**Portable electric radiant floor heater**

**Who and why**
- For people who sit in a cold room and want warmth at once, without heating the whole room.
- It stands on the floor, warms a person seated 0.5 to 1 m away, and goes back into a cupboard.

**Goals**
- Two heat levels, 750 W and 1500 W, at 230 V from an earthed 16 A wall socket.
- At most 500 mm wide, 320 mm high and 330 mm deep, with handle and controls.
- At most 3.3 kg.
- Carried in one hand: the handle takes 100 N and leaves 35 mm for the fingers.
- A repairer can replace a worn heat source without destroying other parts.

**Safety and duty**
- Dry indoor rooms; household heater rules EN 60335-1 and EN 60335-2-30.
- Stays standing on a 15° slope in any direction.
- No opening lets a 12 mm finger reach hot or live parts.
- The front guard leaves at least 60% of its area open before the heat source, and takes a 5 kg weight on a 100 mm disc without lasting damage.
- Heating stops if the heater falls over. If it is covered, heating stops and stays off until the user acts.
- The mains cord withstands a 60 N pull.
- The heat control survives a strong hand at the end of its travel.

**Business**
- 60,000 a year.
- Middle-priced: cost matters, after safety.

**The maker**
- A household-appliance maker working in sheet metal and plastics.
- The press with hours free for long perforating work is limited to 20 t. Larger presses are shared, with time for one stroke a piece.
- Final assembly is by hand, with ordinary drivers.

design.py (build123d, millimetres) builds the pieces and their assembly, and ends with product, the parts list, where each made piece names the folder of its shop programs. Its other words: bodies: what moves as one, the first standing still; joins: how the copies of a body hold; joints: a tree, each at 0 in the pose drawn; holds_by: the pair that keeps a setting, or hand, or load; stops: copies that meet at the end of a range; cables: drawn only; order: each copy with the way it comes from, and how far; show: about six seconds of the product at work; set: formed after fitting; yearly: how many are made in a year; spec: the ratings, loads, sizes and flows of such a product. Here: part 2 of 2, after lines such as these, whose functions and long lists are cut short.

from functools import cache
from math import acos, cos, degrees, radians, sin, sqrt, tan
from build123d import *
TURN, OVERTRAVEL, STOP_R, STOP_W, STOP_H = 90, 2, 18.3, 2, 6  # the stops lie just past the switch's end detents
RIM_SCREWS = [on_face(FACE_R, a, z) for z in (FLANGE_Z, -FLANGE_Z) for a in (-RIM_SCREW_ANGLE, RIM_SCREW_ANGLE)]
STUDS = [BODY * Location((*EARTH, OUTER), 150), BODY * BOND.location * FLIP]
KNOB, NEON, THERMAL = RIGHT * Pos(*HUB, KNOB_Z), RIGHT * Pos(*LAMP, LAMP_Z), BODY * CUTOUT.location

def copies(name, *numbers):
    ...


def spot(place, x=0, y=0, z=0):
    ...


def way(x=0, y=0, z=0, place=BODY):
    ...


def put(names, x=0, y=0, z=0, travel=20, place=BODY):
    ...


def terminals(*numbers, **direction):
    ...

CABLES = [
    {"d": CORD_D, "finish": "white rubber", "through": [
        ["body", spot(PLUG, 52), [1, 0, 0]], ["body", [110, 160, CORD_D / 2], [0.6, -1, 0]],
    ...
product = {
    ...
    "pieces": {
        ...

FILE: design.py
        "Earth screw": {"bought": "ISO7045 M4x12"},
        "Earth bond screw": {"bought": "ISO7045 M4x8"},
        "Reflector screw": {"bought": "ISO7045 M3x6"},
        "Reflector nut": {"bought": "ISO4032 M3"},
        **dict.fromkeys(("Body screw", "Rim screw"), {"bought": "ISO7045 M4x8", "finish": "nickel"}),

        "Bar screw": {"bought": "TAPPING 2.9x9.5", "finish": "nickel"},
        **dict.fromkeys(("Panel screw", "Fitting screw", "Clamp screw"), {"bought": "TAPPING 3.5x13", "finish": "nickel"}),
    },
    "bodies": {"body": [], "knob": ["Knob-1", "Knob cap-1", "Knob ring-1", "Switch shaft-1"]},
    "joins": [
        ["Reflector-1", "End plate-1", "stake"],
        ["Knob-1", "Switch shaft-1", "press"], ["Knob ring-1", "Knob-1", "clamp"],  # pushed on; the ring keeps the slit hub tight
        ["Knob cap-1", "Knob-1", "stake"],
        ["Fuse clip-1", "Thermal fuse-1", "clamp"], ["Neon lamp-1", "Right panel-1", "snap"],
    ],
    "joints": [{"name": "heat", "type": "hinge", "on": "body", "moves": "knob", "at": spot(KNOB), "axis": [-1, 0, 0], "range": [-OVERTRAVEL, TURN + OVERTRAVEL],
                "holds_by": ["Switch shaft-1", "Rotary switch-1"]}],  # the switch's own detent
    "stops": [{"joint": "heat", "at": end, "between": ["Knob-1", "Right panel-1"]} for end in (-OVERTRAVEL, TURN + OVERTRAVEL)],
    "cables": CABLES,
    "order": [
        {"put": ["End plate-1"]},
        put(copies("Wire grommet", 1, 2), z=1),
        put(["Earth screw-1"], z=-1),
        {"group": "reflector", "steps": [
            {"put": ["Reflector-1"]},
            put(["Thermal cut-out-1", "Thermal fuse-1"], z=-1, place=THERMAL),
            put(["Fuse clip-1"], z=-1, place=THERMAL),
            *[put(copies(f"Reflector {name}", 1, 2, 3), z=z, place=THERMAL) for name, z in (("screw", 1), ("washer", -1), ("nut", -1))],
            put(["Earth bond screw-1"], z=-1, place=STUDS[1]), *terminals(6, z=1, place=STUDS[1])]},
        put(["@reflector"], z=-1),
        *terminals(5, z=1),
        put(["Rear shell-1"], y=-1, travel=110),
        put(["Lock washer-9"], y=-1), put(copies("Body screw", 7, 8), y=-1),
        # Elements and left plate go in while the front is open, so that hand and eye guide them
        *[{"put": [f"Quartz tube-{n}", f"Heating coil-{n}", *copies("Ceramic cap", 2 * n - 1, 2 * n)], "path": [way(z=-25), way(y=90)]} for n in (1, 2)],
        {"group": "left plate", "steps": [{"put": ["End plate-2"]}, put(["Wire grommet-3"], z=-1)]},
        put(["@left plate"], z=-1, travel=40),
        put(["Lock washer-10"], y=-1), put(copies("Body screw", 9, 10), y=-1),
        *terminals(1, 2, z=1), *terminals(3, 4, z=-1),
        put(["Grille-1"], y=1, travel=90),
        put(copies("Body screw", 1, 2, 3), x=-1), put(["Lock washer-8"], x=1), put(copies("Body screw", 4, 5, 6), x=1),
        {"group": "controls", "steps": [
            {"put": ["Right panel-1"]},
            put(["Rotary switch-1", "Switch shaft-1"], z=-1, travel=60),
            put(["Tip-over switch-1", "Terminal block-1", "Cord grommet-1"], z=-1, travel=40),
            put(copies("Fitting screw", 1, 2, 3, 4, 5), z=-1, travel=40),
            put(["Neon lamp-1"], z=1, travel=30),
            put(["Cord clamp-1"], z=-1),
            put(copies("Clamp screw", 1, 2), z=-1, travel=30)]},
        {"put": ["Plug-1"], "from": [0, 0, 1], "travel": 40},  # it comes on the cord, which the clamp already holds
        *terminals(7, z=1),
        put(["@controls"], z=1, travel=40),
        put(["Carry bar-1"], z=-1, travel=40), put(["Bar screw-1"], y=-1),
        put(["Left panel-1"], z=-1, travel=40),
        *[put([f"Rim screw-{n}"], *at.z_dir) for n, at in enumerate(RIM_SCREWS, 1)],
        put(copies("Panel screw", 1, 2), z=-1), put(copies("Panel screw", 3, 4), z=1), put(["Bar screw-2"], y=-1),
        {"group": "knob", "steps": [{"put": ["Knob-1"]}, put(["Knob cap-1"], z=1), put(["Knob ring-1"], z=-1)]},
        put(["@knob"], z=1),
    ],
    "spec": {"volts": 230, "watts": 1500, "hot": {"Heating coil-1": 900, "Heating coil-2": 900, "Quartz tube-1": 650, "Quartz tube-2": 650},
             "loads": [{"on": "Carry bar-1", "newtons": 100, "way": [0, 0, 1]}, {"joint": "heat", "newton_metres": 2}]},
    "show": [{"move": {"heat": TURN / 2}, "seconds": 1}, {"light": True, "seconds": 1.5}, {"move": {"heat": TURN}, "seconds": 1},
             {"light": True, "seconds": 1.5}, {"move": {"heat": 0}, "seconds": 1}, {"light": False, "seconds": 0.5}],
}
